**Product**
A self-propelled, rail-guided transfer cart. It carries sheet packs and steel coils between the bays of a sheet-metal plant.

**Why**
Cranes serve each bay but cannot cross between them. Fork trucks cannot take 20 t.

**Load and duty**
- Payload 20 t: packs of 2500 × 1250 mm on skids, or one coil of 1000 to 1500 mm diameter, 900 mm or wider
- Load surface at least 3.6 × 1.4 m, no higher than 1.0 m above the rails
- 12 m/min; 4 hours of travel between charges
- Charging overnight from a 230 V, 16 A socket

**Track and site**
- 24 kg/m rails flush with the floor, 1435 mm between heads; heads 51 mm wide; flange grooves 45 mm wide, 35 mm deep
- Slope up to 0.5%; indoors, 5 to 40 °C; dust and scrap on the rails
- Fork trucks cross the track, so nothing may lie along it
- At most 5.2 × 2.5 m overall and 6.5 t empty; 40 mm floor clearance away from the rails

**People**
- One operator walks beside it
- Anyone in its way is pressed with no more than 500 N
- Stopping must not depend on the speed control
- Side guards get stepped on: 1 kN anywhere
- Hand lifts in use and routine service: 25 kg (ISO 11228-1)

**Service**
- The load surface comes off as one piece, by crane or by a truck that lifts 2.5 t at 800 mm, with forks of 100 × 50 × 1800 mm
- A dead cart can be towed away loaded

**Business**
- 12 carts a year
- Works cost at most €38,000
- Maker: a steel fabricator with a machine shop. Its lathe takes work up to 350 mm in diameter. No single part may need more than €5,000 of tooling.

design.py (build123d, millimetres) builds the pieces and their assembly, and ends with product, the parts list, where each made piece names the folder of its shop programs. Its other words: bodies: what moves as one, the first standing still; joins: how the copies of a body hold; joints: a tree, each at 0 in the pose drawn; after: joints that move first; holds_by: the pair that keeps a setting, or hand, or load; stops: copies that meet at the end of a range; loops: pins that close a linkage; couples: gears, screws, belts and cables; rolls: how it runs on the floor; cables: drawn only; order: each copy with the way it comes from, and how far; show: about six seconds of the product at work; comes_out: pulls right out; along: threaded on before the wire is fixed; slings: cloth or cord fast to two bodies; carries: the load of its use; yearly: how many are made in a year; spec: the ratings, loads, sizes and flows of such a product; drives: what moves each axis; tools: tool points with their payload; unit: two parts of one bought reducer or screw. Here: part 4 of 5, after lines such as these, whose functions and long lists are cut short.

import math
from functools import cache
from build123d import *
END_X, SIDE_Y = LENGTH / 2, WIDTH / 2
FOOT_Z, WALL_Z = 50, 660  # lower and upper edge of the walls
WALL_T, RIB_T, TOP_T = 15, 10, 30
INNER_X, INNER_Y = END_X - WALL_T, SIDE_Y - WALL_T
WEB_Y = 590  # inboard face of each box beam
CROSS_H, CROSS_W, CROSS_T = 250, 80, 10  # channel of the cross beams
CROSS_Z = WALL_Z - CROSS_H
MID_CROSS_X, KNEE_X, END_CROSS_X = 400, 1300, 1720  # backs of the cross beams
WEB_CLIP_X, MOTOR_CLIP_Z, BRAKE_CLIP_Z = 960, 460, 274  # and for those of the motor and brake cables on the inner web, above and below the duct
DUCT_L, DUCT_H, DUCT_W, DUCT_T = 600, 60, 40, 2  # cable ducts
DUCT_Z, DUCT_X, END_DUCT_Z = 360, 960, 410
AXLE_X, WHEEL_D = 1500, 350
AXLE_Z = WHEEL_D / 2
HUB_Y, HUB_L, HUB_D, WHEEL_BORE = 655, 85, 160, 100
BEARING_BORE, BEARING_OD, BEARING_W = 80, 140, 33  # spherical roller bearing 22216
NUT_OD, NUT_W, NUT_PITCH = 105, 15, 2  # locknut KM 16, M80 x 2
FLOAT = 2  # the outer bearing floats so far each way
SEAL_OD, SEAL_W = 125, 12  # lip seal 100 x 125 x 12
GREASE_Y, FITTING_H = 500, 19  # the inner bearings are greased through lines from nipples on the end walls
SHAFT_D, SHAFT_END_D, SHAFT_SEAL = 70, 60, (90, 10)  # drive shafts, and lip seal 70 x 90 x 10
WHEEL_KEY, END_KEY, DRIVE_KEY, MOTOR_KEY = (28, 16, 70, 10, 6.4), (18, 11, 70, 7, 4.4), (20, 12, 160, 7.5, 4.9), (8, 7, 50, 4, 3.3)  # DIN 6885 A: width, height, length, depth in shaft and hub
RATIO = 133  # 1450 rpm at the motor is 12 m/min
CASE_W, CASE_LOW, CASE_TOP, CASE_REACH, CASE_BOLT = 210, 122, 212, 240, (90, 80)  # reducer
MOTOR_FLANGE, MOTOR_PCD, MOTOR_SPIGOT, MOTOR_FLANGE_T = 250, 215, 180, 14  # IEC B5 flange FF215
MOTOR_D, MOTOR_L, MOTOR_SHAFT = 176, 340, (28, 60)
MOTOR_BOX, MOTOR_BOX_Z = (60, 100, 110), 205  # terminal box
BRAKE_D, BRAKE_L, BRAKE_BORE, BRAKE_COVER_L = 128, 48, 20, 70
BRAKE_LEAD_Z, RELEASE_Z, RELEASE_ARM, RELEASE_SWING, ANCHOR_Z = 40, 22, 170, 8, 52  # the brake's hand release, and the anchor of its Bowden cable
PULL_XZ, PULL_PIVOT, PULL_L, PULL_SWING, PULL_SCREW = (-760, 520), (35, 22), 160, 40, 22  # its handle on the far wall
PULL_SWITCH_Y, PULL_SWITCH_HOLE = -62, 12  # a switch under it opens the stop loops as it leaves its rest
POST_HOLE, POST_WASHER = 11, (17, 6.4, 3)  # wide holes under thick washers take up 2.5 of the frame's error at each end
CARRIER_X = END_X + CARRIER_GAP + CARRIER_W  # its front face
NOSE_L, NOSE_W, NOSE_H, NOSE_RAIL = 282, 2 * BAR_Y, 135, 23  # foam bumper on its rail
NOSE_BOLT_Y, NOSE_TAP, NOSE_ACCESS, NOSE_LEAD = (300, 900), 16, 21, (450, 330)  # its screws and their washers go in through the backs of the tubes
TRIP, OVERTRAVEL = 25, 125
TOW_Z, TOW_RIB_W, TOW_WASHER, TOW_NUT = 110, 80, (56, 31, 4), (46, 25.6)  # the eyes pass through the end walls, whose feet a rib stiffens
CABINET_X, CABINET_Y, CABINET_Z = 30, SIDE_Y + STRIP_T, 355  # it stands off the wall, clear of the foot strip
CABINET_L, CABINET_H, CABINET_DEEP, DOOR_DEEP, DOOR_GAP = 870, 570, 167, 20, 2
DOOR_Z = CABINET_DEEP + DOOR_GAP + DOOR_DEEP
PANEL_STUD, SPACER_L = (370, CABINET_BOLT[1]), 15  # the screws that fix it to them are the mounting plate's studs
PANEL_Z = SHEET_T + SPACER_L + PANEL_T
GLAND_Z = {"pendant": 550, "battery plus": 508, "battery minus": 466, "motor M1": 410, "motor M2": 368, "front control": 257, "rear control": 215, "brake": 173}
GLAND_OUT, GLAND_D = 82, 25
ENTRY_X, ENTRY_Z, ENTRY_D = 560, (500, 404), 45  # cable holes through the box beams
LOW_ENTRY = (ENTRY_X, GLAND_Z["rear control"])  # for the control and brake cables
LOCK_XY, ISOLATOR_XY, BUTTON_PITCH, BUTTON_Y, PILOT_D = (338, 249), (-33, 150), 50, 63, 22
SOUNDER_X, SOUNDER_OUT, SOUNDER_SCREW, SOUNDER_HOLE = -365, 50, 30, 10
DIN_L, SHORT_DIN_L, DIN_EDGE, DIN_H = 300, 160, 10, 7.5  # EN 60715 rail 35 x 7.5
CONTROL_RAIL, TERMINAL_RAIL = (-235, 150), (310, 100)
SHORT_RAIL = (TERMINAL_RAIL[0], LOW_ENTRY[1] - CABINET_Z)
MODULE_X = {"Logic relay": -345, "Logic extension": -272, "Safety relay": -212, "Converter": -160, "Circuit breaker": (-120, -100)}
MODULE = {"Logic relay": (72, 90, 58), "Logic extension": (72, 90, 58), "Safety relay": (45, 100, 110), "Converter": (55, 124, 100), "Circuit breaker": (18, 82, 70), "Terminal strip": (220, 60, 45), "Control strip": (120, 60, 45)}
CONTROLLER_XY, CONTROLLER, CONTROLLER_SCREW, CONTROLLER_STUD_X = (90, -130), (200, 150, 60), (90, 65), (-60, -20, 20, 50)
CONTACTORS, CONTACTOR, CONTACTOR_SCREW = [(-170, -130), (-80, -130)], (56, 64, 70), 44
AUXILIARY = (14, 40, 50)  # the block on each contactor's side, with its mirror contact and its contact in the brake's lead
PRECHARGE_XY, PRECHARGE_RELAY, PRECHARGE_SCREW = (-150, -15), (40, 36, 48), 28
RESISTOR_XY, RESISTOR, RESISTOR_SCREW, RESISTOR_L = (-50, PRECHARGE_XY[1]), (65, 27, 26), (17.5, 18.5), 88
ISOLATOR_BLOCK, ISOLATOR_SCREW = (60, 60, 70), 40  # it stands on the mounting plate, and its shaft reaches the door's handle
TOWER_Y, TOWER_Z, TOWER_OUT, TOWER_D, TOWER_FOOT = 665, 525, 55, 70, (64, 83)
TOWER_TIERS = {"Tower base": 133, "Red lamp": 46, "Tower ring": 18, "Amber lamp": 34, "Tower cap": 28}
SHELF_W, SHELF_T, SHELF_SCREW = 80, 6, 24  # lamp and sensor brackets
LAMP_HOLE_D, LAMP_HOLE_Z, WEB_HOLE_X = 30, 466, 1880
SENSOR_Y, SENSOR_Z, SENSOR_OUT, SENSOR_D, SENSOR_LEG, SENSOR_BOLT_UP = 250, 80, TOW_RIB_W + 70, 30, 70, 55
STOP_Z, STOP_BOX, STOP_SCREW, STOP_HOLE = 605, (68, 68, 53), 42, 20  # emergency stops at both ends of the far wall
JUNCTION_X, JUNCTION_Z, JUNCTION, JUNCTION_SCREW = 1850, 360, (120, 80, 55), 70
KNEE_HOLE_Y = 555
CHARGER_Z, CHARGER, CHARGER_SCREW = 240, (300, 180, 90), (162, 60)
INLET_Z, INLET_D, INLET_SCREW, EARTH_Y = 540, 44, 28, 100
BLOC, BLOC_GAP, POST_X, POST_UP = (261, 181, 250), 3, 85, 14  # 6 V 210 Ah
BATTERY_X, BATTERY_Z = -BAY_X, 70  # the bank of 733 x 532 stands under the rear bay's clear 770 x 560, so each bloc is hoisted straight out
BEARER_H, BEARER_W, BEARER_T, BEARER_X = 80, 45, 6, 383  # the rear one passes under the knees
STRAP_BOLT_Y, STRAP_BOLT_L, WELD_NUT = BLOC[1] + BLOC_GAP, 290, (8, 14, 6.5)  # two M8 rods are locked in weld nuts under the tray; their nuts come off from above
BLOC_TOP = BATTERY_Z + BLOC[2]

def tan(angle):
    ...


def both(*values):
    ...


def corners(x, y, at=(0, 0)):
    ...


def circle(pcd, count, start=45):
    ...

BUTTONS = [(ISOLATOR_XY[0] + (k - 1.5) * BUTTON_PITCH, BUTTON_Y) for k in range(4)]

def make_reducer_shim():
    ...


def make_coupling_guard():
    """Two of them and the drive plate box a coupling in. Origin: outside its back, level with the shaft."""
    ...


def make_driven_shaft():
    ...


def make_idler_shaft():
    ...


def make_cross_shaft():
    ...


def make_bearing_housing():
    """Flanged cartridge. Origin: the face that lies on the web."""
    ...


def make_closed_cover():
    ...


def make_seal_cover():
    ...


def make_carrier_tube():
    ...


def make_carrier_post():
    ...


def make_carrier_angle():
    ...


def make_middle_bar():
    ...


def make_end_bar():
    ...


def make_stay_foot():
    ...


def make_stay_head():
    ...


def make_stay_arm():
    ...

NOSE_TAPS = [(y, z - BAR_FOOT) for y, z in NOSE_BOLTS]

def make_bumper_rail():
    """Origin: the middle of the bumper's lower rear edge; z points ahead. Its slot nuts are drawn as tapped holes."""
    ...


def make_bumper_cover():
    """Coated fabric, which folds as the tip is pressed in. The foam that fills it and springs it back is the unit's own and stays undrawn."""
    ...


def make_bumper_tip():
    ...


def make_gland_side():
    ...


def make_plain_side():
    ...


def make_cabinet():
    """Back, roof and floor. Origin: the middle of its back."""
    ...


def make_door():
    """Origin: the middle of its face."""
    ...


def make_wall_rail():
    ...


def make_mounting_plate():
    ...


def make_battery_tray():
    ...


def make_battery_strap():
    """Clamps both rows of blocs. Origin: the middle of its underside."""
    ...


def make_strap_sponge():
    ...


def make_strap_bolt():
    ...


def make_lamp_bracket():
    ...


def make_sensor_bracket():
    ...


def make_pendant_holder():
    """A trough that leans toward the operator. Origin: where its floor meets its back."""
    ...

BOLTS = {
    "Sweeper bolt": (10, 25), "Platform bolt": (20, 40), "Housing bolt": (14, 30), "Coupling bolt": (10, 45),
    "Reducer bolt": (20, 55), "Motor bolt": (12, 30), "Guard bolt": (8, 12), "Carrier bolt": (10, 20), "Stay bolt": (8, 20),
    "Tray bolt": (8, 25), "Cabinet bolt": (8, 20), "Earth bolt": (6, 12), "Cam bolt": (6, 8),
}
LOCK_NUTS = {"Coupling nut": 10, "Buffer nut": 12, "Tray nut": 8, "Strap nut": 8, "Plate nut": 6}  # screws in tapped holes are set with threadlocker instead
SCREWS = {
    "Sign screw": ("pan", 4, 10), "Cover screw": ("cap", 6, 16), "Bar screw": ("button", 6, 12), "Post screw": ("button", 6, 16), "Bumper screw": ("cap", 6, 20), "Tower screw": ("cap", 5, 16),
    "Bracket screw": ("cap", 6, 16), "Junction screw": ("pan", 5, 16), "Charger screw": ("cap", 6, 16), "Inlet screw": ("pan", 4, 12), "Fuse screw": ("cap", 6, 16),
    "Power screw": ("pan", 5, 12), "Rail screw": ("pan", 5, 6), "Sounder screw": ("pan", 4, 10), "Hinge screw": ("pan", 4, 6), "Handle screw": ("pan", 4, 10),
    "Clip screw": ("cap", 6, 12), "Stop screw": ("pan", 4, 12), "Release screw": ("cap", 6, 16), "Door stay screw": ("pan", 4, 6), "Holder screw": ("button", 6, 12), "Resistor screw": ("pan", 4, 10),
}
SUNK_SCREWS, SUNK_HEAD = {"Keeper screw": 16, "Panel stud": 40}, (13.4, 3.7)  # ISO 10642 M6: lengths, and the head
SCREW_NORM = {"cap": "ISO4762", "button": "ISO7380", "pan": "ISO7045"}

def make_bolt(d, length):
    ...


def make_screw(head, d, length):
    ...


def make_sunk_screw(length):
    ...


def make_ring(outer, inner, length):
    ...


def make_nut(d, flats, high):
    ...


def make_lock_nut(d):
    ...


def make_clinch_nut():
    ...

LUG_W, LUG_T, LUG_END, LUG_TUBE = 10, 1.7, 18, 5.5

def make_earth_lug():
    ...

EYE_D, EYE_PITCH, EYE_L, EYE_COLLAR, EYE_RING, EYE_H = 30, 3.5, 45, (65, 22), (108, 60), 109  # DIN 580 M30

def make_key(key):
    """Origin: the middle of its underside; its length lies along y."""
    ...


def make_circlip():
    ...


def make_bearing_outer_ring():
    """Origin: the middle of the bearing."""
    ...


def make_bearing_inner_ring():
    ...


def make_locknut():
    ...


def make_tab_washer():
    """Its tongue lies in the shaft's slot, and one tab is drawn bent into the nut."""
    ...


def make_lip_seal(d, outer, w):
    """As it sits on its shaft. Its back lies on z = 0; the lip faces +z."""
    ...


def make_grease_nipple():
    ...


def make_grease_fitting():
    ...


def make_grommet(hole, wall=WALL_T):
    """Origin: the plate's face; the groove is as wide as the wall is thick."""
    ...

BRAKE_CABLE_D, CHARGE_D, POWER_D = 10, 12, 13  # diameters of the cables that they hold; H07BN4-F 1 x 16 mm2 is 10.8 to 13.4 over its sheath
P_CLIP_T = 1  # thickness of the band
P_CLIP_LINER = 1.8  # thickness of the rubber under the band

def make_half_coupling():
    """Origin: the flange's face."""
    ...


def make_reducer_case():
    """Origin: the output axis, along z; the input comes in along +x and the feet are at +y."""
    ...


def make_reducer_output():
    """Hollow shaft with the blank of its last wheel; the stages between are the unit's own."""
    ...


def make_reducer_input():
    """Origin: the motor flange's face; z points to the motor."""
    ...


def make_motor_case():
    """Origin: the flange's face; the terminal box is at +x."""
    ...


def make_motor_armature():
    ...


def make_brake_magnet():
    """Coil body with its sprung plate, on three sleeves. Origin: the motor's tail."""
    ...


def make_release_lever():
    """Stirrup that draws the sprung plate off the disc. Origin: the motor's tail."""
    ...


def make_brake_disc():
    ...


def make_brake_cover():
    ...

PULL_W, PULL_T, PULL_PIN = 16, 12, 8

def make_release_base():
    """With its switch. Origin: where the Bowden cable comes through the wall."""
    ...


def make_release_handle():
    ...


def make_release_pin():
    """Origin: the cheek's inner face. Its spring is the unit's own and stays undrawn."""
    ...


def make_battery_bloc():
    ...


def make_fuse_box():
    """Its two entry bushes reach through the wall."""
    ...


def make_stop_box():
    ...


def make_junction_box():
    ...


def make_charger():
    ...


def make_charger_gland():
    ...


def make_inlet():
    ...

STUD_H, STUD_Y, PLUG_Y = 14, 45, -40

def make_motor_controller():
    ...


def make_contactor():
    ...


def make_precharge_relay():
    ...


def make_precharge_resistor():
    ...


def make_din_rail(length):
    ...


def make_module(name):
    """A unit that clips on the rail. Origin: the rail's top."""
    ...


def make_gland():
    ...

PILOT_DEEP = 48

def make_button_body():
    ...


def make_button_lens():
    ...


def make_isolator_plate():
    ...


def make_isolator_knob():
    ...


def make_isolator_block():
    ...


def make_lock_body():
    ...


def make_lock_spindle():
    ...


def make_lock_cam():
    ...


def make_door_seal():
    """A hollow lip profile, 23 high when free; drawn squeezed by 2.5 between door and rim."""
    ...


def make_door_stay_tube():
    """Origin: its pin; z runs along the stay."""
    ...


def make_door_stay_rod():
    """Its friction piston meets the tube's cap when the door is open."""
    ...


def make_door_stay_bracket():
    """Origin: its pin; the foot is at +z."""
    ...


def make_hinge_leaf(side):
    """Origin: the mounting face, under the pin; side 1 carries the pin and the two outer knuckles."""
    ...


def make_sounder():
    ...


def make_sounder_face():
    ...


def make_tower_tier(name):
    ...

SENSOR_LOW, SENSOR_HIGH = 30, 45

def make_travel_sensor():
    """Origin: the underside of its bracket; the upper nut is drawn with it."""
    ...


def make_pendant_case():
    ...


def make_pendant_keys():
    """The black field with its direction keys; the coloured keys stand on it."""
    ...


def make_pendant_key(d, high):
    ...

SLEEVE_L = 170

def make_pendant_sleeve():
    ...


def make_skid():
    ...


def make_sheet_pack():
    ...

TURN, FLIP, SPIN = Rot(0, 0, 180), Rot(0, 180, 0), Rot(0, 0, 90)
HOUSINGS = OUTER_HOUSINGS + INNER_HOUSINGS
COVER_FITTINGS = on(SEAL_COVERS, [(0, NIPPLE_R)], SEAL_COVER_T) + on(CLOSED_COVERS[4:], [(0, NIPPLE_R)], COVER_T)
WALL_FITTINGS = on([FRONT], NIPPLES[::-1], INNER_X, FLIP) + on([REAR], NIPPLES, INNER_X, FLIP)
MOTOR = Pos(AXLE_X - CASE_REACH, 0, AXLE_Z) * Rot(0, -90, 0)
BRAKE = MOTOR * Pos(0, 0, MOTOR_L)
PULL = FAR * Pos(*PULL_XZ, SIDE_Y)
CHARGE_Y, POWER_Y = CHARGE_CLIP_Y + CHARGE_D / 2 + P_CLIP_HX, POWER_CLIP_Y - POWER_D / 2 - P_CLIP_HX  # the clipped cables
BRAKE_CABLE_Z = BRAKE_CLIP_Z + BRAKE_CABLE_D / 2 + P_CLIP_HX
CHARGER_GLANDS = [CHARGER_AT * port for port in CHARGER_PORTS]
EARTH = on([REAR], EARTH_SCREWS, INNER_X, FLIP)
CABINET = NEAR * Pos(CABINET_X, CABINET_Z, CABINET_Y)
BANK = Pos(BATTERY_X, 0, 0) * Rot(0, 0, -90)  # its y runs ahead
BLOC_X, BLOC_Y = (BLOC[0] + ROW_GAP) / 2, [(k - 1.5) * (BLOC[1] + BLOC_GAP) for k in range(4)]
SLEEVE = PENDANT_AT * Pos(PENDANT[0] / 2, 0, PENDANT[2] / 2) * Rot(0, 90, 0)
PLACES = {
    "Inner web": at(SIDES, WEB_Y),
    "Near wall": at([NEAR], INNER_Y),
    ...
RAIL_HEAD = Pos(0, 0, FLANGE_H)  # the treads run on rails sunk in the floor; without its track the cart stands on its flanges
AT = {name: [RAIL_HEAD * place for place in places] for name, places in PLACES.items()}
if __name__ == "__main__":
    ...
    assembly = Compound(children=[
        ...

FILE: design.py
        *[place * make_driven_shaft() for place in AT["Driven shaft"]],  # Driven shaft
        *[place * make_idler_shaft() for place in AT["Idler shaft"]],  # Idler shaft
        *[place * make_key(WHEEL_KEY) for place in AT["Wheel key"]],  # Wheel key
        *[place * make_bearing_housing() for place in AT["Bearing housing"]],  # Bearing housing
        *[place * make_bolt(*BOLTS["Housing bolt"]) for place in AT["Housing bolt"]],  # Housing bolt
        *[place * make_lip_seal(WHEEL_BORE, SEAL_OD, SEAL_W) for place in AT["Wheel seal"]],  # Wheel seal
        *[place * make_bearing_outer_ring() for place in AT["Bearing outer ring"]],  # Bearing outer ring
        *[place * make_bearing_inner_ring() for place in AT["Bearing inner ring"]],  # Bearing inner ring
        *[place * make_tab_washer() for place in AT["Tab washer"]],  # Tab washer
        *[place * make_locknut() for place in AT["Locknut"]],  # Locknut
        *[place * make_ring(BEARING_OD - 0.1, BEARING_OD - 10, 2 * FLOAT) for place in AT["Locating ring"]],  # Locating ring
        *[place * make_closed_cover() for place in AT["Closed cover"]],  # Closed cover
        *[place * make_seal_cover() for place in AT["Seal cover"]],  # Seal cover
        *[place * make_lip_seal(SHAFT_D, *SHAFT_SEAL) for place in AT["Cover seal"]],  # Cover seal
        *[place * make_screw(*SCREWS["Cover screw"]) for place in AT["Cover screw"]],  # Cover screw
        *[place * make_grease_nipple() for place in AT["Grease nipple"]],  # Grease nipple
        *[place * make_grease_fitting() for place in AT["Grease fitting"]],  # Grease fitting
        *[place * make_half_coupling() for place in AT["Half coupling"]],  # Half coupling
        *[place * make_key(END_KEY) for place in AT["Coupling key"]],  # Coupling key
        *[place * make_bolt(*BOLTS["Coupling bolt"]) for place in AT["Coupling bolt"]],  # Coupling bolt
        *[place * make_lock_nut(LOCK_NUTS["Coupling nut"]) for place in AT["Coupling nut"]],  # Coupling nut
        *[place * make_cross_shaft() for place in AT["Cross shaft"]],  # Cross shaft
        *[place * make_key(DRIVE_KEY) for place in AT["Drive key"]],  # Drive key
        *[place * make_circlip() for place in AT["Circlip"]],  # Circlip
        *[place * make_reducer_case() for place in AT["Reducer case"]],  # Reducer case
        *[place * make_reducer_output() for place in AT["Reducer output"]],  # Reducer output
        *[place * make_reducer_input() for place in AT["Reducer input"]],  # Reducer input
        *[place * make_reducer_shim() for place in AT["Reducer shim"]],  # Reducer shim
        *[place * make_ring(37, 21, 3) for place in AT["Washer"]],  # Washer
        *[place * make_bolt(*BOLTS["Reducer bolt"]) for place in AT["Reducer bolt"]],  # Reducer bolt
        *[place * make_coupling_guard() for place in AT["Coupling guard"]],  # Coupling guard
        *[place * make_bolt(*BOLTS["Guard bolt"]) for place in AT["Guard bolt"]],  # Guard bolt
        *[place * make_motor_case() for place in AT["Motor case"]],  # Motor case
        *[place * make_motor_armature() for place in AT["Motor armature"]],  # Motor armature
        *[place * make_key(MOTOR_KEY) for place in AT["Motor key"]],  # Motor key
        *[place * make_bolt(*BOLTS["Motor bolt"]) for place in AT["Motor bolt"]],  # Motor bolt
        *[place * make_brake_magnet() for place in AT["Brake magnet"]],  # Brake magnet
        *[place * make_brake_disc() for place in AT["Brake disc"]],  # Brake disc
        *[place * make_brake_cover() for place in AT["Brake cover"]],  # Brake cover
        *[place * make_release_lever() for place in AT["Release lever"]],  # Release lever
        *[place * make_release_base() for place in AT["Release base"]],  # Release base
        *[place * make_release_handle() for place in AT["Release handle"]],  # Release handle
        *[place * make_release_pin() for place in AT["Release pin"]],  # Release pin
        *[place * make_screw(*SCREWS["Release screw"]) for place in AT["Release screw"]],  # Release screw
        *[place * make_carrier_tube() for place in AT["Carrier tube"]],  # Carrier tube
        *[place * make_carrier_post() for place in AT["Carrier post"]],  # Carrier post
        *[place * make_carrier_angle() for place in AT["Carrier angle"]],  # Carrier angle
        *[place * make_bolt(*BOLTS["Carrier bolt"]) for place in AT["Carrier bolt"]],  # Carrier bolt
        *[place * make_stay_foot() for place in AT["Stay foot"]],  # Stay foot
        *[place * make_stay_arm() for place in AT["Stay arm"]],  # Stay arm
        *[place * make_stay_head() for place in AT["Stay head"]],  # Stay head
        *[place * make_bolt(*BOLTS["Stay bolt"]) for place in AT["Stay bolt"]],  # Stay bolt
        *[place * make_middle_bar() for place in AT["Middle bar"]],  # Middle bar
        *[place * make_end_bar() for place in AT["End bar"]],  # End bar
        *[place * make_screw(*SCREWS["Bar screw"]) for place in AT["Bar screw"]],  # Bar screw
        *[place * make_screw(*SCREWS["Post screw"]) for place in AT["Post screw"]],  # Post screw
        *[place * make_ring(*POST_WASHER) for place in AT["Bar washer"]],  # Bar washer
        *[place * make_bumper_rail() for place in AT["Bumper rail"]],  # Bumper rail
        *[place * make_bumper_cover() for place in AT["Bumper cover"]],  # Bumper cover
        *[place * make_bumper_tip() for place in AT["Bumper tip"]],  # Bumper tip
        *[place * make_ring(*POST_WASHER) for place in AT["Bumper washer"]],  # Bumper washer
        *[place * make_screw(*SCREWS["Bumper screw"]) for place in AT["Bumper screw"]],  # Bumper screw
        *[place * make_lamp_bracket() for place in AT["Lamp bracket"]],  # Lamp bracket
        *[place * make_tower_tier("Tower base") for place in AT["Tower base"]],  # Tower base
        *[place * make_tower_tier("Red lamp") for place in AT["Red lamp"]],  # Red lamp
        *[place * make_tower_tier("Tower ring") for place in AT["Tower ring"]],  # Tower ring
        *[place * make_tower_tier("Amber lamp") for place in AT["Amber lamp"]],  # Amber lamp
        *[place * make_tower_tier("Tower cap") for place in AT["Tower cap"]],  # Tower cap
        *[place * make_screw(*SCREWS["Tower screw"]) for place in AT["Tower screw"]],  # Tower screw
        *[place * make_sensor_bracket() for place in AT["Sensor bracket"]],  # Sensor bracket
        *[place * make_travel_sensor() for place in AT["Travel sensor"]],  # Travel sensor
        *[place * make_nut(SENSOR_D, 36, 5) for place in AT["Sensor nut"]],  # Sensor nut
        *[place * make_screw(*SCREWS["Bracket screw"]) for place in AT["Bracket screw"]],  # Bracket screw
        *[place * make_junction_box() for place in AT["Junction box"]],  # Junction box
        *[place * make_screw(*SCREWS["Junction screw"]) for place in AT["Junction screw"]],  # Junction screw
        *[place * make_charger() for place in AT["Charger"]],  # Charger
        *[place * make_charger_gland() for place in AT["Charger gland"]],  # Charger gland
        *[place * make_screw(*SCREWS["Charger screw"]) for place in AT["Charger screw"]],  # Charger screw
        *[place * make_inlet() for place in AT["Charging inlet"]],  # Charging inlet
        *[place * make_screw(*SCREWS["Inlet screw"]) for place in AT["Inlet screw"]],  # Inlet screw
        *[place * make_earth_lug() for place in AT["Earth lug"]],  # Earth lug
        *[place * make_bolt(*BOLTS["Earth bolt"]) for place in AT["Earth bolt"]],  # Earth bolt
        *[place * make_grommet(ENTRY_D, RIB_T) for place in AT["Knee grommet"]],  # Knee grommet
        *[place * make_grommet(ENTRY_D) for place in AT["Large grommet"]],  # Large grommet
        *[place * make_grommet(LAMP_HOLE_D) for place in AT["Small grommet"]],  # Small grommet
        *[place * make_battery_tray() for place in AT["Battery tray"]],  # Battery tray
        *[place * make_bolt(*BOLTS["Tray bolt"]) for place in AT["Tray bolt"]],  # Tray bolt
        *[place * make_lock_nut(LOCK_NUTS["Tray nut"]) for place in AT["Tray nut"]],  # Tray nut
        *[place * make_battery_bloc() for place in AT["Battery bloc"]],  # Battery bloc
        *[place * make_battery_strap() for place in AT["Battery strap"]],  # Battery strap
        *[place * make_strap_sponge() for place in AT["Strap sponge"]],  # Strap sponge
        *[place * make_nut(*WELD_NUT) for place in AT["Weld nut"]],  # Weld nut
        *[place * make_strap_bolt() for place in AT["Strap bolt"]],  # Strap bolt
        *[place * make_lock_nut(LOCK_NUTS["Strap nut"]) for place in AT["Strap nut"]],  # Strap nut
        *[place * make_fuse_box() for place in AT["Fuse box"]],  # Fuse box
        *[place * make_screw(*SCREWS["Fuse screw"]) for place in AT["Fuse screw"]],  # Fuse screw
        *[place * make_stop_box() for place in AT["Stop box"]],  # Stop box
        *[place * make_pendant_key(40, 30) for place in AT["Stop head"]],  # Stop head
        *[place * make_screw(*SCREWS["Stop screw"]) for place in AT["Stop screw"]],  # Stop screw
        *[place * make_wall_rail() for place in AT["Wall rail"]],  # Wall rail
        *[place * make_sunk_screw(SUNK_SCREWS["Panel stud"]) for place in AT["Panel stud"]],  # Panel stud
        *[place * make_cabinet() for place in AT["Cabinet"]],  # Cabinet
        *[place * make_gland_side() for place in AT["Gland side"]],  # Gland side
        *[place * make_plain_side() for place in AT["Plain side"]],  # Plain side
        *[place * make_nut(6, 10, SPACER_L) for place in AT["Panel spacer"]],  # Panel spacer
        *[place * make_mounting_plate() for place in AT["Mounting plate"]],  # Mounting plate
        *[place * make_lock_nut(LOCK_NUTS["Plate nut"]) for place in AT["Plate nut"]],  # Plate nut
        *[place * make_bolt(*BOLTS["Cabinet bolt"]) for place in AT["Cabinet bolt"]],  # Cabinet bolt
        *[place * make_motor_controller() for place in AT["Motor controller"]],  # Motor controller
        *[place * make_contactor() for place in AT["Line contactor"]],  # Line contactor
        *[place * make_precharge_relay() for place in AT["Precharge relay"]],  # Precharge relay
        *[place * make_precharge_resistor() for place in AT["Precharge resistor"]],  # Precharge resistor
        *[place * make_screw(*SCREWS["Resistor screw"]) for place in AT["Resistor screw"]],  # Resistor screw
        *[place * make_screw(*SCREWS["Power screw"]) for place in AT["Power screw"]],  # Power screw
        *[place * make_din_rail(DIN_L) for place in AT["DIN rail"]],  # DIN rail
        *[place * make_din_rail(SHORT_DIN_L) for place in AT["Short rail"]],  # Short rail
        *[place * make_screw(*SCREWS["Rail screw"]) for place in AT["Rail screw"]],  # Rail screw
        *[place * make_module("Logic relay") for place in AT["Logic relay"]],  # Logic relay
        *[place * make_module("Logic extension") for place in AT["Logic extension"]],  # Logic extension
        *[place * make_module("Safety relay") for place in AT["Safety relay"]],  # Safety relay
        *[place * make_module("Converter") for place in AT["Converter"]],  # Converter
        *[place * make_module("Circuit breaker") for place in AT["Circuit breaker"]],  # Circuit breaker
        *[place * make_module("Terminal strip") for place in AT["Terminal strip"]],  # Terminal strip
        *[place * make_module("Control strip") for place in AT["Control strip"]],  # Control strip
        *[place * make_gland() for place in AT["Cable gland"]],  # Cable gland
        *[place * make_nut(GLAND_D, 32, 6) for place in AT["Gland nut"]],  # Gland nut
        *[place * make_sounder() for place in AT["Sounder"]],  # Sounder
        *[place * make_sounder_face() for place in AT["Sounder face"]],  # Sounder face
        *[place * make_screw(*SCREWS["Sounder screw"]) for place in AT["Sounder screw"]],  # Sounder screw
        *[place * make_door() for place in AT["Door"]],  # Door
        *[place * make_door_seal() for place in AT["Door seal"]],  # Door seal
        *[place * make_door_stay_tube() for place in AT["Door stay tube"]],  # Door stay tube
        *[place * make_door_stay_rod() for place in AT["Door stay rod"]],  # Door stay rod
        *[place * make_door_stay_bracket() for place in AT["Door stay bracket"]],  # Door stay bracket
        *[place * make_screw(*SCREWS["Door stay screw"]) for place in AT["Door stay screw"]],  # Door stay screw
        *[place * make_lock_body() for place in AT["Door lock"]],  # Door lock
        *[place * make_lock_spindle() for place in AT["Lock spindle"]],  # Lock spindle
        *[place * make_lock_cam() for place in AT["Lock cam"]],  # Lock cam
        *[place * make_bolt(*BOLTS["Cam bolt"]) for place in AT["Cam bolt"]],  # Cam bolt
        *[place * make_button_body() for place in AT["Button body"]],  # Button body
        *[place * make_button_lens() for place in AT["White lens"]],  # White lens
        *[place * make_button_lens() for place in AT["Blue lens"]],  # Blue lens
        *[place * make_button_lens() for place in AT["Red lens"]],  # Red lens
        *[place * make_button_lens() for place in AT["Green lens"]],  # Green lens
        *[place * make_nut(PILOT_D, 27, 5) for place in AT["Panel nut"]],  # Panel nut
        *[place * make_isolator_plate() for place in AT["Isolator plate"]],  # Isolator plate
        *[place * make_isolator_knob() for place in AT["Isolator knob"]],  # Isolator knob
        *[place * make_screw(*SCREWS["Handle screw"]) for place in AT["Handle screw"]],  # Handle screw
        *[place * make_isolator_block() for place in AT["Isolator block"]],  # Isolator block
        *[place * make_hinge_leaf(1) for place in AT["Hinge door leaf"]],  # Hinge door leaf
        *[place * make_hinge_leaf(-1) for place in AT["Hinge frame leaf"]],  # Hinge frame leaf
        *[place * make_screw(*SCREWS["Hinge screw"]) for place in AT["Hinge screw"]],  # Hinge screw
        *[place * make_clinch_nut() for place in AT["Clinch nut"]],  # Clinch nut
        *[place * make_pendant_holder() for place in AT["Pendant holder"]],  # Pendant holder
        *[place * make_screw(*SCREWS["Holder screw"]) for place in AT["Holder screw"]],  # Holder screw
        *[place * make_pendant_case() for place in AT["Pendant case"]],  # Pendant case
        *[place * make_pendant_keys() for place in AT["Pendant keys"]],  # Pendant keys
        *[place * make_pendant_key(28, 12) for place in AT["Start key"]],  # Start key
        *[place * make_pendant_key(28, 12) for place in AT["Blue key"]],  # Blue key
        *[place * make_pendant_key(42, 26) for place in AT["Stop button"]],  # Stop button
        *[place * make_pendant_sleeve() for place in AT["Pendant sleeve"]],  # Pendant sleeve
        *[place * make_skid() for place in AT["Skid"]],  # Skid
        *[place * make_sheet_pack() for place in AT["Bare pack"]],  # Bare pack
        *[place * make_sheet_pack() for place in AT["Wrapped pack"]],  # Wrapped pack
    ])


# ---------------------------------------------------------------- words for the product
def every(*names):
    return [f"{name}-{k + 1}" for name in names for k in range(len(AT[name]))]


def some(name, *numbers):
    return [f"{name}-{k}" for k in numbers]


def share(name, k, count=2):
    """The k-th of count equal shares of a piece's copies: one end's, one side's or one wheel's."""
    size = len(AT[name]) // count
    return every(name)[k * size:(k + 1) * size]


def each(many, few, how):
    """Joins copies in their order: each of few takes its share of many."""
    return [[copy, few[k * len(few) // len(many)], how] for k, copy in enumerate(many)]


def all_to(these, those, how):
    return [[a, b, how] for a in these for b in those]


def place_of(copy):
    name, _, number = copy.rpartition("-")
    return PLACES[name][int(number) - 1]


def spot(frame, x=0, y=0, z=0):
    return tuple((frame * Pos(x, y, z)).position)


def point(frame, x=0, y=0, z=0):
    return [round(v, 3) for v in spot(RAIL_HEAD * frame, x, y, z)]


def way(frame, x=0, y=0, z=1):
    return [round(b - a, 3) for a, b in zip(point(frame), point(frame, x, y, z))]


def put(copies, start=None, travel=0):
    return {"put": copies, "from": start, "travel": travel} if start else {"put": copies}


def singly(copies, start, travel):
    return [put([copy], start, travel) for copy in copies]


def along(copies, travel, axis=(0, 0, 1)):
    """Steps in which each copy comes in along its own axis."""
    ways = {}
    for copy in copies:
        ways.setdefault(tuple(way(place_of(copy), *axis)), []).append(copy)
    return [put(group, list(start), travel) for start, group in ways.items()]


def from_below(copies, travel, aside):
    """Steps in which each copy rises beside its place, moves over, and goes in along its own axis."""
    return [{"put": [copy], "path": [[travel * v for v in way(place_of(copy))], [aside(copy), 0, 0], [0, 0, -WALL_Z]]} for copy in copies]


def off_axle(copy):
    return math.copysign(SHAFT_D, spot(place_of(copy))[0] - AXLE_X)


def off_bank(copy):
    return math.copysign(BEARER_W, spot(place_of(copy))[0] - BATTERY_X)


def inboard(copy):
    return math.copysign(SENSOR_OUT + SHELF_W / 2, -spot(place_of(copy))[0])

def group(name, steps, start, travel):
    return [{"group": name, "steps": steps}, put(["@" + name], start, travel)]


def cable(d, finish, *bends, frame=Location(), on_door=0, ends=(None, None)):
    """A cable along straight runs, with each corner rounded to four diameters or what the run allows; its first corners may ride on the door, and its ends on other bodies."""
    spots = [Vector(point(frame, *p)) for p in bends]
    runs = [b - a for a, b in zip(spots, spots[1:])]
    need = [0, *(4 * d * tan(a.get_angle(b) / 2) for a, b in zip(runs, runs[1:])), 0]
    room = [0.98 * run.length / max(a + b, 0.98 * run.length) for run, a, b in zip(runs, need, need[1:])]
    through = [(spots[0], runs[0])]
    for k, (a, b) in enumerate(zip(runs, runs[1:])):
        back = need[k + 1] * min(room[k], room[k + 1])
        through += [(spots[k + 1] - a.normalized() * back, a), (spots[k + 1] + b.normalized() * back, b)]
    through.append((spots[-1], runs[-1]))
    bodies = ["door" if k < 2 * on_door - 1 else "chassis" for k in range(len(through))]
    bodies[0], bodies[-1] = ends[0] or bodies[0], ends[1] or bodies[-1]
    return {"d": d, "finish": finish, "through": [[body, [round(v, 2) for v in p], [round(v, 4) for v in run.normalized()]] for body, (p, run) in zip(bodies, through)]}


def made(name, material, finish):
    return {name: {"folder": name.lower().replace(" ", "_"), "material": material, "finish": finish}}


def family(material, finish, *names):
    return {name: entry for one in names for name, entry in made(one, material, finish).items()}


def unit(bought, finish, material, grams=None, **more):
    return {"bought": bought, "finish": finish, "material": material, **({"grams": grams} if grams else {}), **more}


def thread(male, d, pitch, start, end):
    return {"male": male, "d": d, "pitch": pitch, "from": list(start), "to": list(end)}


UP, DOWN, AHEAD, BACK, LEFT, RIGHT = [0, 0, 1], [0, 0, -1], [1, 0, 0], [-1, 0, 0], [0, 1, 0], [0, -1, 0]
OUT_END, OUT_SIDE, INWARD = (AHEAD, BACK), (RIGHT, LEFT), (0, 0, -1)
ORANGE, YELLOW, GREY, BLUE = "#e5930f paint", "#dcd22a paint", "#c5c9c0 paint", "#1c2290 paint"
S355, S235 = "structural steel S355", "mild steel S235"
BEARING = "spherical roller bearing 22216 E, 80 x 140 x 33"
REDUCER = f"helical-bevel reducer, three stages, {RATIO}:1, 2700 N m, hollow shaft 70"
BRAKE_MOTOR = "DC brake motor 48 V 2.2 kW 56 A 1450 rpm, flange FF215, with spring-applied brake 20 N m 48 V 30 W, varistor and hand release"
BUMPER = f"pressure-sensitive foam safety bumper {NOSE_W} x {NOSE_L} x {NOSE_H}, ISO 13856-3, two closed loops that open at 150 N within {TRIP} mm, {OVERTRAVEL} mm overtravel under 400 N"
RELEASE = "wall handle for a Bowden cable, with a sprung index pin for both positions and a position switch, 2 NC with direct opening, 24 V"
STOP_STATION = "emergency stop station 68 x 68, 40 mm head, 2 NC with direct opening, 24 V, rear entry"
FRICTION_STAY = "telescopic friction stay 60 N, with end brackets"
TOWER = "signal tower 70 mm, 24 V 5 W, red and amber LED"
BUTTON = "illuminated push button 22 mm, 24 V"
HANDLE = "door-coupling rotary handle, 0 and I at 90 degrees, plate 64 x 64, for a 6 mm shaft"
CHARGING = "on-board battery charger 230 V to 48 V 25 A, IP66, with mains fuse, thermal cut-out and drive interlock"
PENDANT_UNIT = "pendant station, 9 ways with emergency stop, 24 V"
SOUNDING = "sounder 24 V 2 W, 100 dB"
CLIP = "P-clip {} mm, band 15 wide, rubber-lined steel, M6"
LOCK, HINGE = "quarter-turn cabinet lock, square insert", "butt hinge 50 x 39 x 1.5, two M4 holes a leaf"
WALLS, END_WALLS = ["Near wall-1", "Far wall-1"], ["Front wall-1", "Rear wall-1"]
SHAFTS = every("Driven shaft", "Idler shaft")
LENSES = every("White lens", "Blue lens", "Red lens", "Green lens")
PADS = every("Side pad", "Middle pad", "End pad")
LID_PADS, PLUGGED_PADS = some("Middle pad", 3, 1), some("End pad", 4, 1, 5, 8, 3, 2, 7, 6)  # they lie loose
BAY_COVERS, END_COVERS = every("Service cover")[:6], every("Service cover")[6:]
PAST_RIB = TOW_RIB_W + 20  # what sits inside an end wall comes in over its tow rib
PACKS = every("Bare pack", "Wrapped pack")
NOSE_BODIES = ("front nose", "rear nose")
DOOR_NUTS, CABINET_NUTS = every("Clinch nut")[:8], every("Clinch nut")[8:]
LOCK_BODIES = ("front lock", "rear lock")
STAY_BODIES = ("front stay", "rear stay")
BAR_SCREWS = {f"bar screw {k + 1}": copy for k, copy in enumerate(some("Bar screw", 3, 4, 5, 6))}  # of the bar in front of the door
UNSCREWED, BAR_AWAY = 12 * 360, 600


def wheelset(k):
    """What turns with wheel k."""
    return [SHAFTS[k], *(f"{name}-{k + 1}" for name in ("Wheel", "Wheel key")), *(copy for name in ("Bearing inner ring", "Tab washer", "Locknut") for copy in some(name, k + 1, k + 5))]


def bearing_steps(k):
    start = way(HOUSINGS[k - 1])
    cover = [*along(some("Seal cover", k - 4), 200), *along(some("Cover seal", k - 4), 200, INWARD)] if k in (5, 6) else along(some("Closed cover", k if k < 5 else k - 2), 40)
    return [*group(f"housing {k}", [put(some("Bearing housing", k)), *along(some("Wheel seal", k), 20)], start, 340),
            put(some("Bearing outer ring", k) + some("Bearing inner ring", k), start, 340), *singly(some("Tab washer", k) + some("Locknut", k) + some("Locating ring", k - 4) * (k > 4), start, 300),
            *cover, *along(share("Cover screw", k - 1, 8), 30), *along(some("Grease nipple", k) if k < 5 else some("Grease fitting", k - 4), 20)]


def wheelset_steps(k):
    """Wheel, bearings, housings and coupling go on the shaft on the bench, and the unit rises into its two seats."""
    coupling = [*along(some("Coupling key", k + 1), 30), *along(some("Half coupling", k + 1), 100, INWARD)] if k < 2 else []
    steps = [put([SHAFTS[k]]), *along(some("Wheel key", k + 1), 30), *along(some("Wheel", k + 1), 200), *bearing_steps(k + 1), *bearing_steps(k + 5), *coupling]
    return group(f"wheelset {k + 1}", steps, DOWN, 400)


def bumper_steps(k):
    out, back = OUT_END[k], OUT_END[1 - k]
    carrier = [put(share("Carrier tube", k)[:1]), *along(share("Carrier post", k), 50, (1, 0, 0)), put(share("Carrier tube", k)[1:], out, 50), put(share("Carrier angle", k), back, 70)]
    bumper = [{"group": f"carrier {k + 1}", "steps": carrier}, put([f"@carrier {k + 1}"]),
              put([f"Bumper {name}-{k + 1}" for name in ("rail", "cover", "tip")], out, 50), *along(share("Bumper washer", k), 50), *along(share("Bumper screw", k), 50)]
    return [*group(f"bumper {k + 1}", bumper, out, 100), *along(share("Carrier bolt", k), 80)]


def tower_steps(k):
    tiers = [f"{name}-{k + 1}" for name in TOWER_TIERS]
    return group(f"tower {k + 1}", [put(share("Lamp bracket", k)), put(tiers, UP, 30), *along(share("Tower screw", k), 40)], OUT_END[k], 100)


def stay_steps(k):
    out = OUT_SIDE[k // 2]
    return group(f"stay {k + 1}", [put(some("Stay foot", k + 1)), put(some("Stay arm", k + 1), out, 30), put(some("Stay head", k + 1), out, 30)], out, 100)


# ---------------------------------------------------------------- cable ways
GLAND_Y, GLAND_X = -CABINET_Y - GLAND_OUT, CABINET_X + CABINET_L / 2
DUCT_Y, BOX_Y = DUCT_W / 2 - WEB_Y, JUNCTION[2] - WEB_Y
STRIP_X, STRIP_OUT = both(MODULE["Terminal strip"][1] / 2), PANEL_Z + DIN_H + 24
POST_Z, INNER_POST, OUTER_POST = BLOC_TOP + POST_UP, BLOC_X - POST_X, BLOC_X + POST_X
SHEATH, POWER = "#8d9088 plastic", "#9a9c94 plastic"
BY_BANK = -MID_CROSS_X - CROSS_W - 35  # cables pass ahead of the battery, and leave the way up free


def from_terminals(lead):
    """From a lead's terminals out through its gland."""
    x, z = CABINET_X + TERMINAL_RAIL[0] + STRIP_X[0], GLAND_Z[lead]
    return [(x, -CABINET_Y - STRIP_OUT, z), (x + 22, -CABINET_Y - STRIP_OUT, z), (GLAND_X - 28, GLAND_Y, z)]


def through_beam(lead, z, y):
    """On through the near box beam at the height z, as far as y."""
    return [*from_terminals(lead), (ENTRY_X, GLAND_Y, GLAND_Z[lead]), (ENTRY_X, -SIDE_Y - 18, z), (ENTRY_X, y, z)]


def to_motor(lead, d, entry_z, clip_z, end):
    """On along the inner web to its clip, and straight across to the motor's box, so that no slack hangs out of the open underside."""
    y = d / 2 + P_CLIP_LINER + P_CLIP_T - WEB_Y
    return [*through_beam(lead, entry_z, 55 - WEB_Y), (WEB_CLIP_X - 180, y, clip_z), (end[0], y, clip_z), (end[0], end[1] - 60, end[2]), end]


def end_cables(k):
    """From an end's junction box to its bumper, its stop button, its travel sensor and its signal tower."""
    s = 1 - 2 * k
    box, duct, top = s * JUNCTION_X, s * (INNER_X - DUCT_W / 2), JUNCTION_Z + JUNCTION[1] / 2
    over = lambda dx, dz: [(box + s * dx, BOX_Y, JUNCTION_Z + dz), (box + s * dx, BOX_Y + 60, JUNCTION_Z + dz), (duct, -DUCT_L / 2 - 80, END_DUCT_Z + dz - 10), (duct, DUCT_L / 2 + 60, END_DUCT_Z + dz - 10)]
    lamp = [(s * WEB_HOLE_X, s * TOWER_Y, LAMP_HOLE_Z), (s * (END_X + TOWER_OUT), s * TOWER_Y, LAMP_HOLE_Z), (s * (END_X + TOWER_OUT), s * TOWER_Y, TOWER_Z)]
    sensor = [(s * (INNER_X - SENSOR_OUT), s * SENSOR_Y, 260), (s * (INNER_X - SENSOR_OUT), s * SENSOR_Y, SENSOR_Z + SENSOR_HIGH)]
    to_lamp = [*over(40, 25), (s * WEB_HOLE_X, 500, LAMP_HOLE_Z)] if k == 0 else [(s * WEB_HOLE_X, BOX_Y - 15, top), (s * WEB_HOLE_X, BOX_Y - 15, LAMP_HOLE_Z)]
    to_sensor = [*over(20, -5), (duct - s * 20, DUCT_L / 2 + 60, 320)] if k == 0 else [(box - 20, BOX_Y, JUNCTION_Z - 5), (box - 20, -SENSOR_Y - 120, JUNCTION_Z - 5)]
    (lead_y, lead_z), hole = NOSE_LEAD, s * (WEB_HOLE_X - 7)
    return [cable(6, SHEATH, (box - s * 30, BOX_Y, lead_z), (box - s * 30, -lead_y, lead_z), (s * CARRIER_X, -lead_y, lead_z)),
            cable(6, SHEATH, *over(0, 10), (hole, 470, LAMP_HOLE_Z), (hole, 690, LAMP_HOLE_Z), (s * WEB_HOLE_X, 720, STOP_Z), (s * WEB_HOLE_X, INNER_Y, STOP_Z)),
            cable(5, SHEATH, *to_sensor, *sensor), cable(7, SHEATH, *to_lamp, *lamp)]


def cabinet_wires():
    strip, (cx, cy), ((first, _), (kx, ky)), (ix, iy), (px, py) = TERMINAL_RAIL[0] + STRIP_X[1], CONTROLLER_XY, CONTACTORS, ISOLATOR_XY, PRECHARGE_XY
    studs, stud_z, relay_z = [cx + x for x in CONTROLLER_STUD_X], PANEL_Z + CONTROLLER[2] + STUD_H, PANEL_Z + CONTACTOR[2] + STUD_H
    side, high, arch, low, upper = ISOLATOR_BLOCK[0] / 2, DOOR_Z - 41, stud_z + 36, PANEL_Z + DIN_H + 8, STRIP_OUT + 10
    plug_y, plug_z, tag_z = cy + PLUG_Y, stud_z - 7, PANEL_Z + RESISTOR[2] / 2
    aux, aux_y, tags = [x + (CONTACTOR[0] + AUXILIARY[0]) / 2 for x in (first, kx)], AUXILIARY[1] / 2, [RESISTOR_XY[0] + x for x in both(RESISTOR_L / 2)]
    logic, extension, safety, converter, breakers = MODULE_X.values()
    level = {lead: z - CABINET_Z for lead, z in GLAND_Z.items()}
    foot = {name: CONTROL_RAIL[1] - size[1] / 2 for name, size in MODULE.items()}
    head = {name: CONTROL_RAIL[1] + size[1] / 2 for name, size in MODULE.items()}
    wire = lambda d, colour, *bends, on_door=0: cable(d, colour + " plastic", *bends, frame=CABINET, on_door=on_door)
    to_stud = lambda lead, x: [(strip, level[lead], STRIP_OUT), (x, level[lead], STRIP_OUT), (x, level[lead], arch), (x, cy + STUD_Y, arch), (x, cy + STUD_Y, stud_z)]
    lane = lambda y, k: [(strip - 14 - 10 * k, y, low), (strip - 14 - 10 * k, SHORT_RAIL[1] + 54 - 12 * k, low), (strip, SHORT_RAIL[1] + 54 - 12 * k, low)]
    to_strip = lambda x, name, y, k: [(x, foot[name], low), (x, y, low), *lane(y, k)]
    from_pendant = lambda x, name, step: [(strip, level["pendant"] + step, low), (200 + step, level["pendant"] + step, low), (200 + step, 248 + step, low), (x, 248 + step, low), (x, head[name], low)]
    return [
        # power
        wire(8, "red", (strip, level["battery plus"], STRIP_OUT), (ix + side, level["battery plus"], STRIP_OUT)),
        wire(8, "red", (ix + side, iy - 16, STRIP_OUT), (cx, iy - 16, STRIP_OUT), (cx, iy - 16, high), (cx, ky, high), (first - STUD_H, ky, high), (first - STUD_H, ky, relay_z)),
        wire(8, "red", (first + STUD_H, ky, relay_z), (first + STUD_H, ky, relay_z + 26), (kx - STUD_H, ky, relay_z + 26), (kx - STUD_H, ky, relay_z)),
        wire(8, "red", (kx + STUD_H, ky, relay_z), (kx + STUD_H, ky, arch + 4), (studs[0], cy + STUD_Y, arch + 4), (studs[0], cy + STUD_Y, stud_z)),
        wire(8, "black", *to_stud("battery minus", studs[1])),
        wire(8, "brown", *to_stud("motor M1", studs[2])),
        wire(8, "grey", *to_stud("motor M2", studs[3])),
        # precharge round the two contactors, and its relay's coil
        wire(3, "red", (first - STUD_H, ky + 7, relay_z - 7), (first - STUD_H, py, relay_z - 7), (first - STUD_H, py, STRIP_OUT), (px - PRECHARGE_RELAY[0] / 2, py, STRIP_OUT)),
        wire(3, "red", (px + PRECHARGE_RELAY[0] / 2, py, tag_z), (tags[1], py, tag_z)),
        wire(3, "red", (tags[0], py, tag_z), (studs[0], py, tag_z), (studs[0], py, plug_z), (studs[0], cy + STUD_Y + 8, plug_z)),
        wire(4, "dark blue", (extension + 22, foot["Logic extension"], upper), (extension + 22, 30, upper), (px + 12, 30, upper), (px + 12, py + PRECHARGE_RELAY[1] / 2, upper)),
        # the brake's lead through both contactors' auxiliary contacts, and its return
        wire(3, "dark blue", (cx - 35, plug_y - 6, plug_z), (aux[0], plug_y - 6, plug_z), (aux[0], plug_y - 6, upper), (aux[0], ky - aux_y, upper)),
        wire(3, "dark blue", (aux[0], ky + aux_y, upper), (aux[0], ky + 58, upper), (aux[1], ky + 58, upper), (aux[1], ky + aux_y, upper)),
        wire(3, "dark blue", (aux[1], ky - aux_y, STRIP_OUT), (aux[1], -240, STRIP_OUT), (strip - 30, -240, STRIP_OUT), (strip - 30, level["brake"] - 3, STRIP_OUT), (strip, level["brake"] - 3, STRIP_OUT)),
        wire(3, "black", (cx + 35, plug_y - 6, plug_z), (strip - 65, level["brake"] + 3, plug_z), (strip - 35, level["brake"] + 3, STRIP_OUT), (strip, level["brake"] + 3, STRIP_OUT)),
        # control supplies, and the controller's key input
        wire(3, "red", (ix - side, iy, STRIP_OUT), (-78, iy, STRIP_OUT), (-78, 225, STRIP_OUT), (breakers[1], 225, STRIP_OUT), (breakers[1], head["Circuit breaker"], STRIP_OUT)),
        wire(3, "red", (breakers[1], foot["Circuit breaker"], STRIP_OUT), (breakers[1], 65, STRIP_OUT), (converter + 15, 65, STRIP_OUT), (converter + 15, foot["Converter"], STRIP_OUT)),
        wire(3, "red", (breakers[1], foot["Circuit breaker"], upper), (breakers[1], 93, upper), (cx - 40, 93, upper), (cx - 40, 30, upper), (cx - 40, 0, plug_z), (cx - 40, cy + 25, plug_z), (cx - 28, plug_y + 12, plug_z)),
        wire(3, "black", (strip, level["battery minus"], low), *lane(level["battery minus"], 0)),
        wire(3, "black", *to_strip(converter + 15, "Converter", 72, 2)),
        wire(3, "dark blue", (converter, head["Converter"], low), (converter, 232, low), (breakers[0], 232, low), (breakers[0], head["Circuit breaker"], low)),
        wire(3, "dark blue", *to_strip(breakers[0], "Circuit breaker", 82, 1)),
        # signals and coils
        wire(6, "grey", *to_strip(safety, "Safety relay", 58, 3)),
        wire(6, "grey", *to_strip(extension, "Logic extension", 51, 4)),
        wire(6, "grey", *to_strip(logic + 20, "Logic relay", 44, 5)),
        wire(6, "grey", *from_pendant(safety, "Safety relay", -4)),
        wire(6, "grey", *from_pendant(logic + 20, "Logic relay", 4)),
        wire(4, "dark blue", (safety - 6, foot["Safety relay"], STRIP_OUT), (safety - 6, ky, STRIP_OUT), (first - CONTACTOR[0] / 2, ky, STRIP_OUT)),
        wire(4, "dark blue", (safety + 12, foot["Safety relay"], STRIP_OUT), (safety + 12, ky + 70, STRIP_OUT), (kx + 18, ky + 70, STRIP_OUT), (kx + 18, ky + CONTACTOR[1] / 2, STRIP_OUT)),
        wire(6, "grey", (logic, foot["Logic relay"], low), (logic, -225, low), (cx - 20, -225, low), (cx - 20, -225, plug_z), (cx - 20, plug_y - 12, plug_z)),
        wire(4, "grey", (logic, head["Logic relay"], SOUNDER_OUT), (logic, 235, SOUNDER_OUT), (SOUNDER_X, 262, SOUNDER_OUT), (SOUNDER_X, CABINET_H / 2, SOUNDER_OUT)),
        *[wire(5, "grey", (x, y, DOOR_Z - PILOT_DEEP), (x, y, 118), (x, 15, 118), (x, -30, 178), (x, -100, 178), *hinge_loop(x, 8 * k, foot["Logic extension"]), on_door=5) for k, (x, y) in enumerate(BUTTONS)],
    ]


def hinge_loop(x, shift, end):
    """A door wire runs along the hinge, so that it twists as the door opens, and up to the logic extension."""
    y, far = -215 - shift, MODULE_X["Logic extension"] - 8 - shift
    return [(x, y, 150), (far, y, 150), (far, y, STRIP_OUT), (far, end, STRIP_OUT)]


def grease_lines():
    """Nylon tubes from the fittings in the end walls to those of the inner bearings."""
    ends = [(spot(wall, z=FITTING_H), spot(cover, z=FITTING_H)) for wall, cover in zip(WALL_FITTINGS, COVER_FITTINGS)]
    return [cable(6, "black plastic", a, (b[0], a[1], a[2]), b) for a, b in ends]


def release_cable():
    tip, handle = spot(BRAKE, 0, RELEASE_ARM, RELEASE_Z + 5), spot(PULL, z=PULL_PIVOT[1] - PULL_T / 2)
    bends = [tip, spot(BRAKE, 0, RELEASE_ARM, ANCHOR_Z + 10), (handle[0], RELEASE_ARM, AXLE_Z), (handle[0], 440, handle[2]), (handle[0], INNER_Y - 20, handle[2]), handle]
    return cable(6, "black plastic", *bends, ends=("release lever", "release handle"))


def release_switch_lead():
    x, y, z = spot(PULL, 0, PULL_SWITCH_Y, -WALL_T)
    hole, duct = PULL_XZ[1] - 7, INNER_X - DUCT_W / 2 - 10
    return cable(6, SHEATH, (x, y, z), (x, y - 40, z), (x, WEB_Y + 55, hole), (x, KNEE_HOLE_Y, hole), (KNEE_X - 60, KNEE_HOLE_Y, DUCT_Z), (END_CROSS_X + 40, KNEE_HOLE_Y, DUCT_Z),
                 (duct, DUCT_L / 2 + 110, END_DUCT_Z - 21), (duct, -DUCT_L / 2 - 40, END_DUCT_Z - 21), (JUNCTION_X - 15, BOX_Y + 70, JUNCTION_Z - 12), (JUNCTION_X - 15, BOX_Y, JUNCTION_Z - 12))


def battery_links():
    link = lambda *bends: cable(9, "black rubber", *bends, frame=BANK * TURN)
    rows = [link((s * x, BLOC_Y[k] + 8, POST_Z), (s * x, BLOC_Y[k + 1] - 8, POST_Z)) for s in (1, -1) for k, x in enumerate((OUTER_POST, INNER_POST, OUTER_POST))]
    leads = [cable(9, colour, (BATTERY_X + BLOC_Y[3] + 8, -s * INNER_POST, POST_Z), (BY_BANK + 8 * s, -s * INNER_POST, POST_Z), (BY_BANK + 8 * s, 300, POST_Z), (8 * s - ENTRY_X - 45, 380, POST_Z),
                   (8 * s - ENTRY_X - 45, 450, ENTRY_Z[0] - 6), (8 * s - ENTRY_X, 530, ENTRY_Z[0] - 6), (8 * s - ENTRY_X, INNER_Y, ENTRY_Z[0] - 6))
             for s, colour in ((-1, "red rubber"), (1, "black rubber"))]
    return [*rows, link((8 - INNER_POST, BLOC_Y[3], POST_Z), (0, BLOC_Y[3], POST_Z + 35), (INNER_POST - 8, BLOC_Y[3], POST_Z)), *leads]


def main_cables():
    box_x, box_y, box_z = spot(MOTOR, z=MOTOR_BOX_Z)[0], -MOTOR_BOX[1] / 2, AXLE_Z + MOTOR_D / 2 + 25
    sleeve, brake_x = spot(SLEEVE, z=SLEEVE_L), spot(BRAKE, z=BRAKE_LEAD_Z)[0]
    charge_z, power_z = (CROSS_Z - d / 2 - P_CLIP_LINER - P_CLIP_T for d in (CHARGE_D, POWER_D))
    mains, charge, interlock = (spot(gland) for gland in CHARGER_GLANDS)
    half, low = POWER_D / 2 + 1, LOW_ENTRY[1]  # the two cores of a circuit pass each steel wall together
    to_box = lambda s, z: [(s * (KNEE_X - 30), DUCT_Y, z), (s * (KNEE_X + 40), -KNEE_HOLE_Y, DUCT_Z), (s * (JUNCTION_X - JUNCTION[0] / 2), -KNEE_HOLE_Y, DUCT_Z)]
    return [
        cable(12, "#d8dad4 plastic", *from_terminals("pendant"), (GLAND_X + 70, GLAND_Y, GLAND_Z["pendant"]), (GLAND_X + 85, GLAND_Y - 50, 385), (GLAND_X + 185, GLAND_Y - 65, 385), (GLAND_X + 75, GLAND_Y - 55, 560),
              (GLAND_X - 35, sleeve[1], sleeve[2]), sleeve),
        *[cable(POWER_D, POWER, *through_beam(lead, ENTRY_Z[0] + s * half, s * half - 340), (ENTRY_X + s * POWER_Y, -120, power_z), (ENTRY_X + s * POWER_Y, s * POWER_Y, power_z), (BY_BANK + s * half, s * POWER_Y, power_z),
                (BY_BANK + s * half, 440, ENTRY_Z[1]), (s * half - ENTRY_X, 545, ENTRY_Z[1]), (s * half - ENTRY_X, INNER_Y, ENTRY_Z[1])) for lead, s in (("battery plus", 1), ("battery minus", -1))],
        *[cable(POWER_D, POWER, *to_motor(lead, POWER_D, ENTRY_Z[1] + s * half, MOTOR_CLIP_Z + s * POWER_Y, (box_x - 15 + 15 * s, box_y, box_z + s * half))) for lead, s in (("motor M1", 1), ("motor M2", -1))],
        cable(12, SHEATH, *through_beam("front control", low + 11, -490), (ENTRY_X - 40, -490, DUCT_Z - 30), (ENTRY_X + 40, DUCT_Y, DUCT_Z), *to_box(1, DUCT_Z)),
        cable(12, SHEATH, *through_beam("rear control", low - 1.5, -520), (440, -520, 260), (380, DUCT_Y, DUCT_Z), *to_box(-1, DUCT_Z)),
        cable(BRAKE_CABLE_D, SHEATH, *to_motor("brake", BRAKE_CABLE_D, low - 13, BRAKE_CABLE_Z, (box_x + 35, box_y, box_z))),
        cable(5, SHEATH, (box_x - MOTOR_BOX[2] / 2, 0, box_z), (brake_x, 0, box_z), (brake_x, 0, AXLE_Z + BRAKE_D / 2)),
        cable(9, "black rubber", (-INNER_X + 20, 0, INLET_Z), (mains[0], 0, INLET_Z), mains),
        cable(CHARGE_D, "black rubber", charge, (*charge[:2], charge_z), (-END_CROSS_X - 60, CHARGE_Y, charge_z), (BATTERY_X - 330, CHARGE_Y, charge_z),
              (-ENTRY_X - 150, 420, ENTRY_Z[0] + 20), (-ENTRY_X, 480, ENTRY_Z[0] + 9), (-ENTRY_X, INNER_Y, ENTRY_Z[0] + 9)),
        cable(6, SHEATH, interlock, (interlock[0], -200, CHARGER_Z), (-JUNCTION_X + 50, -300, 385), (-JUNCTION_X + 50, BOX_Y, 385)),
        cable(4, "green-yellow plastic", (-INNER_X + 20, -14, INLET_Z), (-INNER_X + 40, -14, INLET_Z), (-INNER_X + 40, -40, INLET_Z), spot(EARTH[0], LUG_END + 18, 0, LUG_TUBE / 2), spot(EARTH[0], LUG_END, 0, LUG_TUBE / 2)),
    ]


product = {
    "name": "Rail transfer cart, 20 t",
    "yearly": 12,
    "pieces": {
        **family(S355, ORANGE, "Inner web", "Near wall", "Far wall", "Front wall", "Rear wall", "Beam floor", "Beam rib", "Foot strip", "Keeper strip", "Cross beam", "Knee", "Drive plate", "Tow rib", "Top plate",
                 "Deck plate", "Hatch coaming", "Hatch ledge", "End ledge", "Service cover", "Cover rib", "Deck plug", "Pad stop", "Saddle stop",
                 "Edge rail", "Long side", "Short side", "Platform end", "Pocket web", "Deck rib", "End pocket floor", "Mid pocket floor", "Saddle tray", "Tray end"),
        **family(S235, ORANGE, "Battery bearer", "Cable duct", "Carrier tube", "Carrier post", "Carrier angle", "Stay foot", "Stay arm", "Stay head", "Lamp bracket", "Sensor bracket", "Pendant holder", "Closed cover", "Seal cover"),
        **family(S235, "black paint", "Battery tray", "Battery strap", "Rail sweeper"),
        **family(S235, "zinc steel", "Reducer shim", "Wall rail", "Mounting plate"),
        **made("Coupling guard", "steel DC01", YELLOW),
        **family("steel DC01", GREY, "Cabinet", "Gland side", "Plain side", "Door"),
        **family("aluminium 6063-T6", "#dde2ea paint", "Middle bar", "End bar"),
        **family("aluminium 5052-H32", BLUE, "Large sign", "Small sign"),
        **made("Type plate", "aluminium 5052-H32", "#f0eef0 paint"),
        **family("rubber NBR", "#3f4442 rubber", "Side pad", "Middle pad", "End pad"),
        **family("alloy steel 42CrMo4", "steel", "Wheel", "Driven shaft", "Idler shaft", "Cross shaft"),
        **made("Coil saddle", "HDPE", "#454b4e plastic"),
        **made("Bearing housing", "ductile iron", ORANGE),
        **{name: {"bought": f"ISO4017 M{d}x{length}"} for name, (d, length) in BOLTS.items()},
        **{name: {"bought": f"{SCREW_NORM[head]} M{d}x{length}"} for name, (head, d, length) in SCREWS.items()},
        **{name: {"bought": f"ISO7040 M{d}"} for name, d in LOCK_NUTS.items()},
        **{name: {"bought": f"ISO10642 M6x{length}"} for name, length in SUNK_SCREWS.items()},
        "Platform washer": unit("large washer ISO7093 M20, 60 x 4, zinc steel", "zinc steel", S235, 77),
        **{name: unit("thick washer DIN 7349 M6, 17 x 3, zinc steel", "zinc steel", S235, 4.6) for name in ("Bar washer", "Bumper washer")},
        "Tow eye": unit("eye bolt DIN580 M30, 3200 kg, steel C15E, zinc-plated", "zinc steel", "forged steel C15E", 1660, threads=[thread(True, EYE_D, EYE_PITCH, (0, 0, 0), (0, 0, -EYE_L))]),
        "Tow washer": unit("plain washer ISO 7089 M30, 56 x 4, zinc steel", "zinc steel", S235, 54),
        "Tow nut": unit("hexagon nut ISO 4032 M30, class 8, zinc steel", "zinc steel", S235, 223, threads=[thread(False, EYE_D, EYE_PITCH, (0, 0, 0), (0, 0, TOW_NUT[1]))]),
        "Washer": {"bought": "ISO7089 M20"},
        "Clinch nut": {"bought": "CLINCH M4"},
        **{name: unit("parallel key DIN 6885 A {} x {} x {}".format(*key), "steel", "steel C45") for name, key in (("Wheel key", WHEEL_KEY), ("Coupling key", END_KEY), ("Drive key", DRIVE_KEY), ("Motor key", MOTOR_KEY))},
        "Circlip": unit("shaft circlip DIN 471 70 x 2.5", "blackened steel", "spring steel", flexible=True),
        "Bearing outer ring": unit(BEARING, "ground steel", "bearing steel 100Cr6", 750),
        "Bearing inner ring": unit(BEARING, "ground steel", "bearing steel 100Cr6", 1350),
        "Locknut": unit("shaft locknut KM 16, M80 x 2", "blackened steel", "steel C45", 400, threads=[thread(False, BEARING_BORE, NUT_PITCH, (0, 0, 0), (0, 0, NUT_W))]),
        "Tab washer": unit("tab washer MB 16", "steel", "steel DC01", 46),
        "Locating ring": unit("locating ring FRB 4/140", "steel", S235),
        "Wheel seal": unit("rotary shaft seal 100 x 125 x 12, type A, NBR", "black rubber", "rubber NBR", 75),
        "Cover seal": unit("rotary shaft seal 70 x 90 x 10, type A, NBR", "black rubber", "rubber NBR", 40),
        "Grease nipple": unit("grease nipple M6, DIN 71412 A, straight", "zinc steel", S235, 3, threads=[thread(True, 6, 1, (0, 0, 0), (0, 0, -5.5))]),
        "Grease fitting": unit("push-in grease line fitting M6, 6 mm tube, straight, 350 bar", "nickel", "brass C360", 11, threads=[thread(True, 6, 1, (0, 0, 0), (0, 0, -5))]),
        "Half coupling": unit("crowned gear half coupling, bore 60, 3000 N m", "blackened steel", "steel C45", 4800),
        "Reducer case": unit(REDUCER, "#3a5a86 paint", "cast iron", 78000, threads=[thread(False, 20, 2.5, (x, CASE_TOP, z), (x, CASE_TOP - 36, z)) for x, z in corners(*CASE_BOLT)]
                             + [thread(False, 12, 1.75, (-CASE_REACH, y, z), (18 - CASE_REACH, y, z)) for y, z in circle(MOTOR_PCD, 4)]),
        "Reducer output": unit(REDUCER, "steel", "case-hardening steel 16MnCr5", 14000),
        "Reducer input": unit(REDUCER, "steel", "case-hardening steel 16MnCr5", 1800),
        "Motor case": unit(BRAKE_MOTOR, "#3a5a86 paint", S235, 24000),
        "Motor armature": unit(BRAKE_MOTOR, "copper", "electrical steel M400-50A", 12000),
        "Brake magnet": unit(BRAKE_MOTOR, "zinc steel", S235, 2350),
        "Brake disc": unit(BRAKE_MOTOR, "blackened steel", S235, 255),
        "Brake cover": unit(BRAKE_MOTOR, "black paint", "steel DC01", 600),
        "Release lever": unit(BRAKE_MOTOR, "zinc steel", S235, 150),
        "Release base": unit(RELEASE, "zinc steel", S235, 480),
        "Release handle": unit(RELEASE, "red paint", S235, 320),
        "Release pin": unit(RELEASE, "blackened steel", "steel C45", 45),
        "Bumper rail": unit(BUMPER, "black paint", "aluminium 6063-T6", 6000, threads=[thread(False, 6, 1, (*p, 0), (*p, NOSE_TAP)) for p in NOSE_TAPS]),
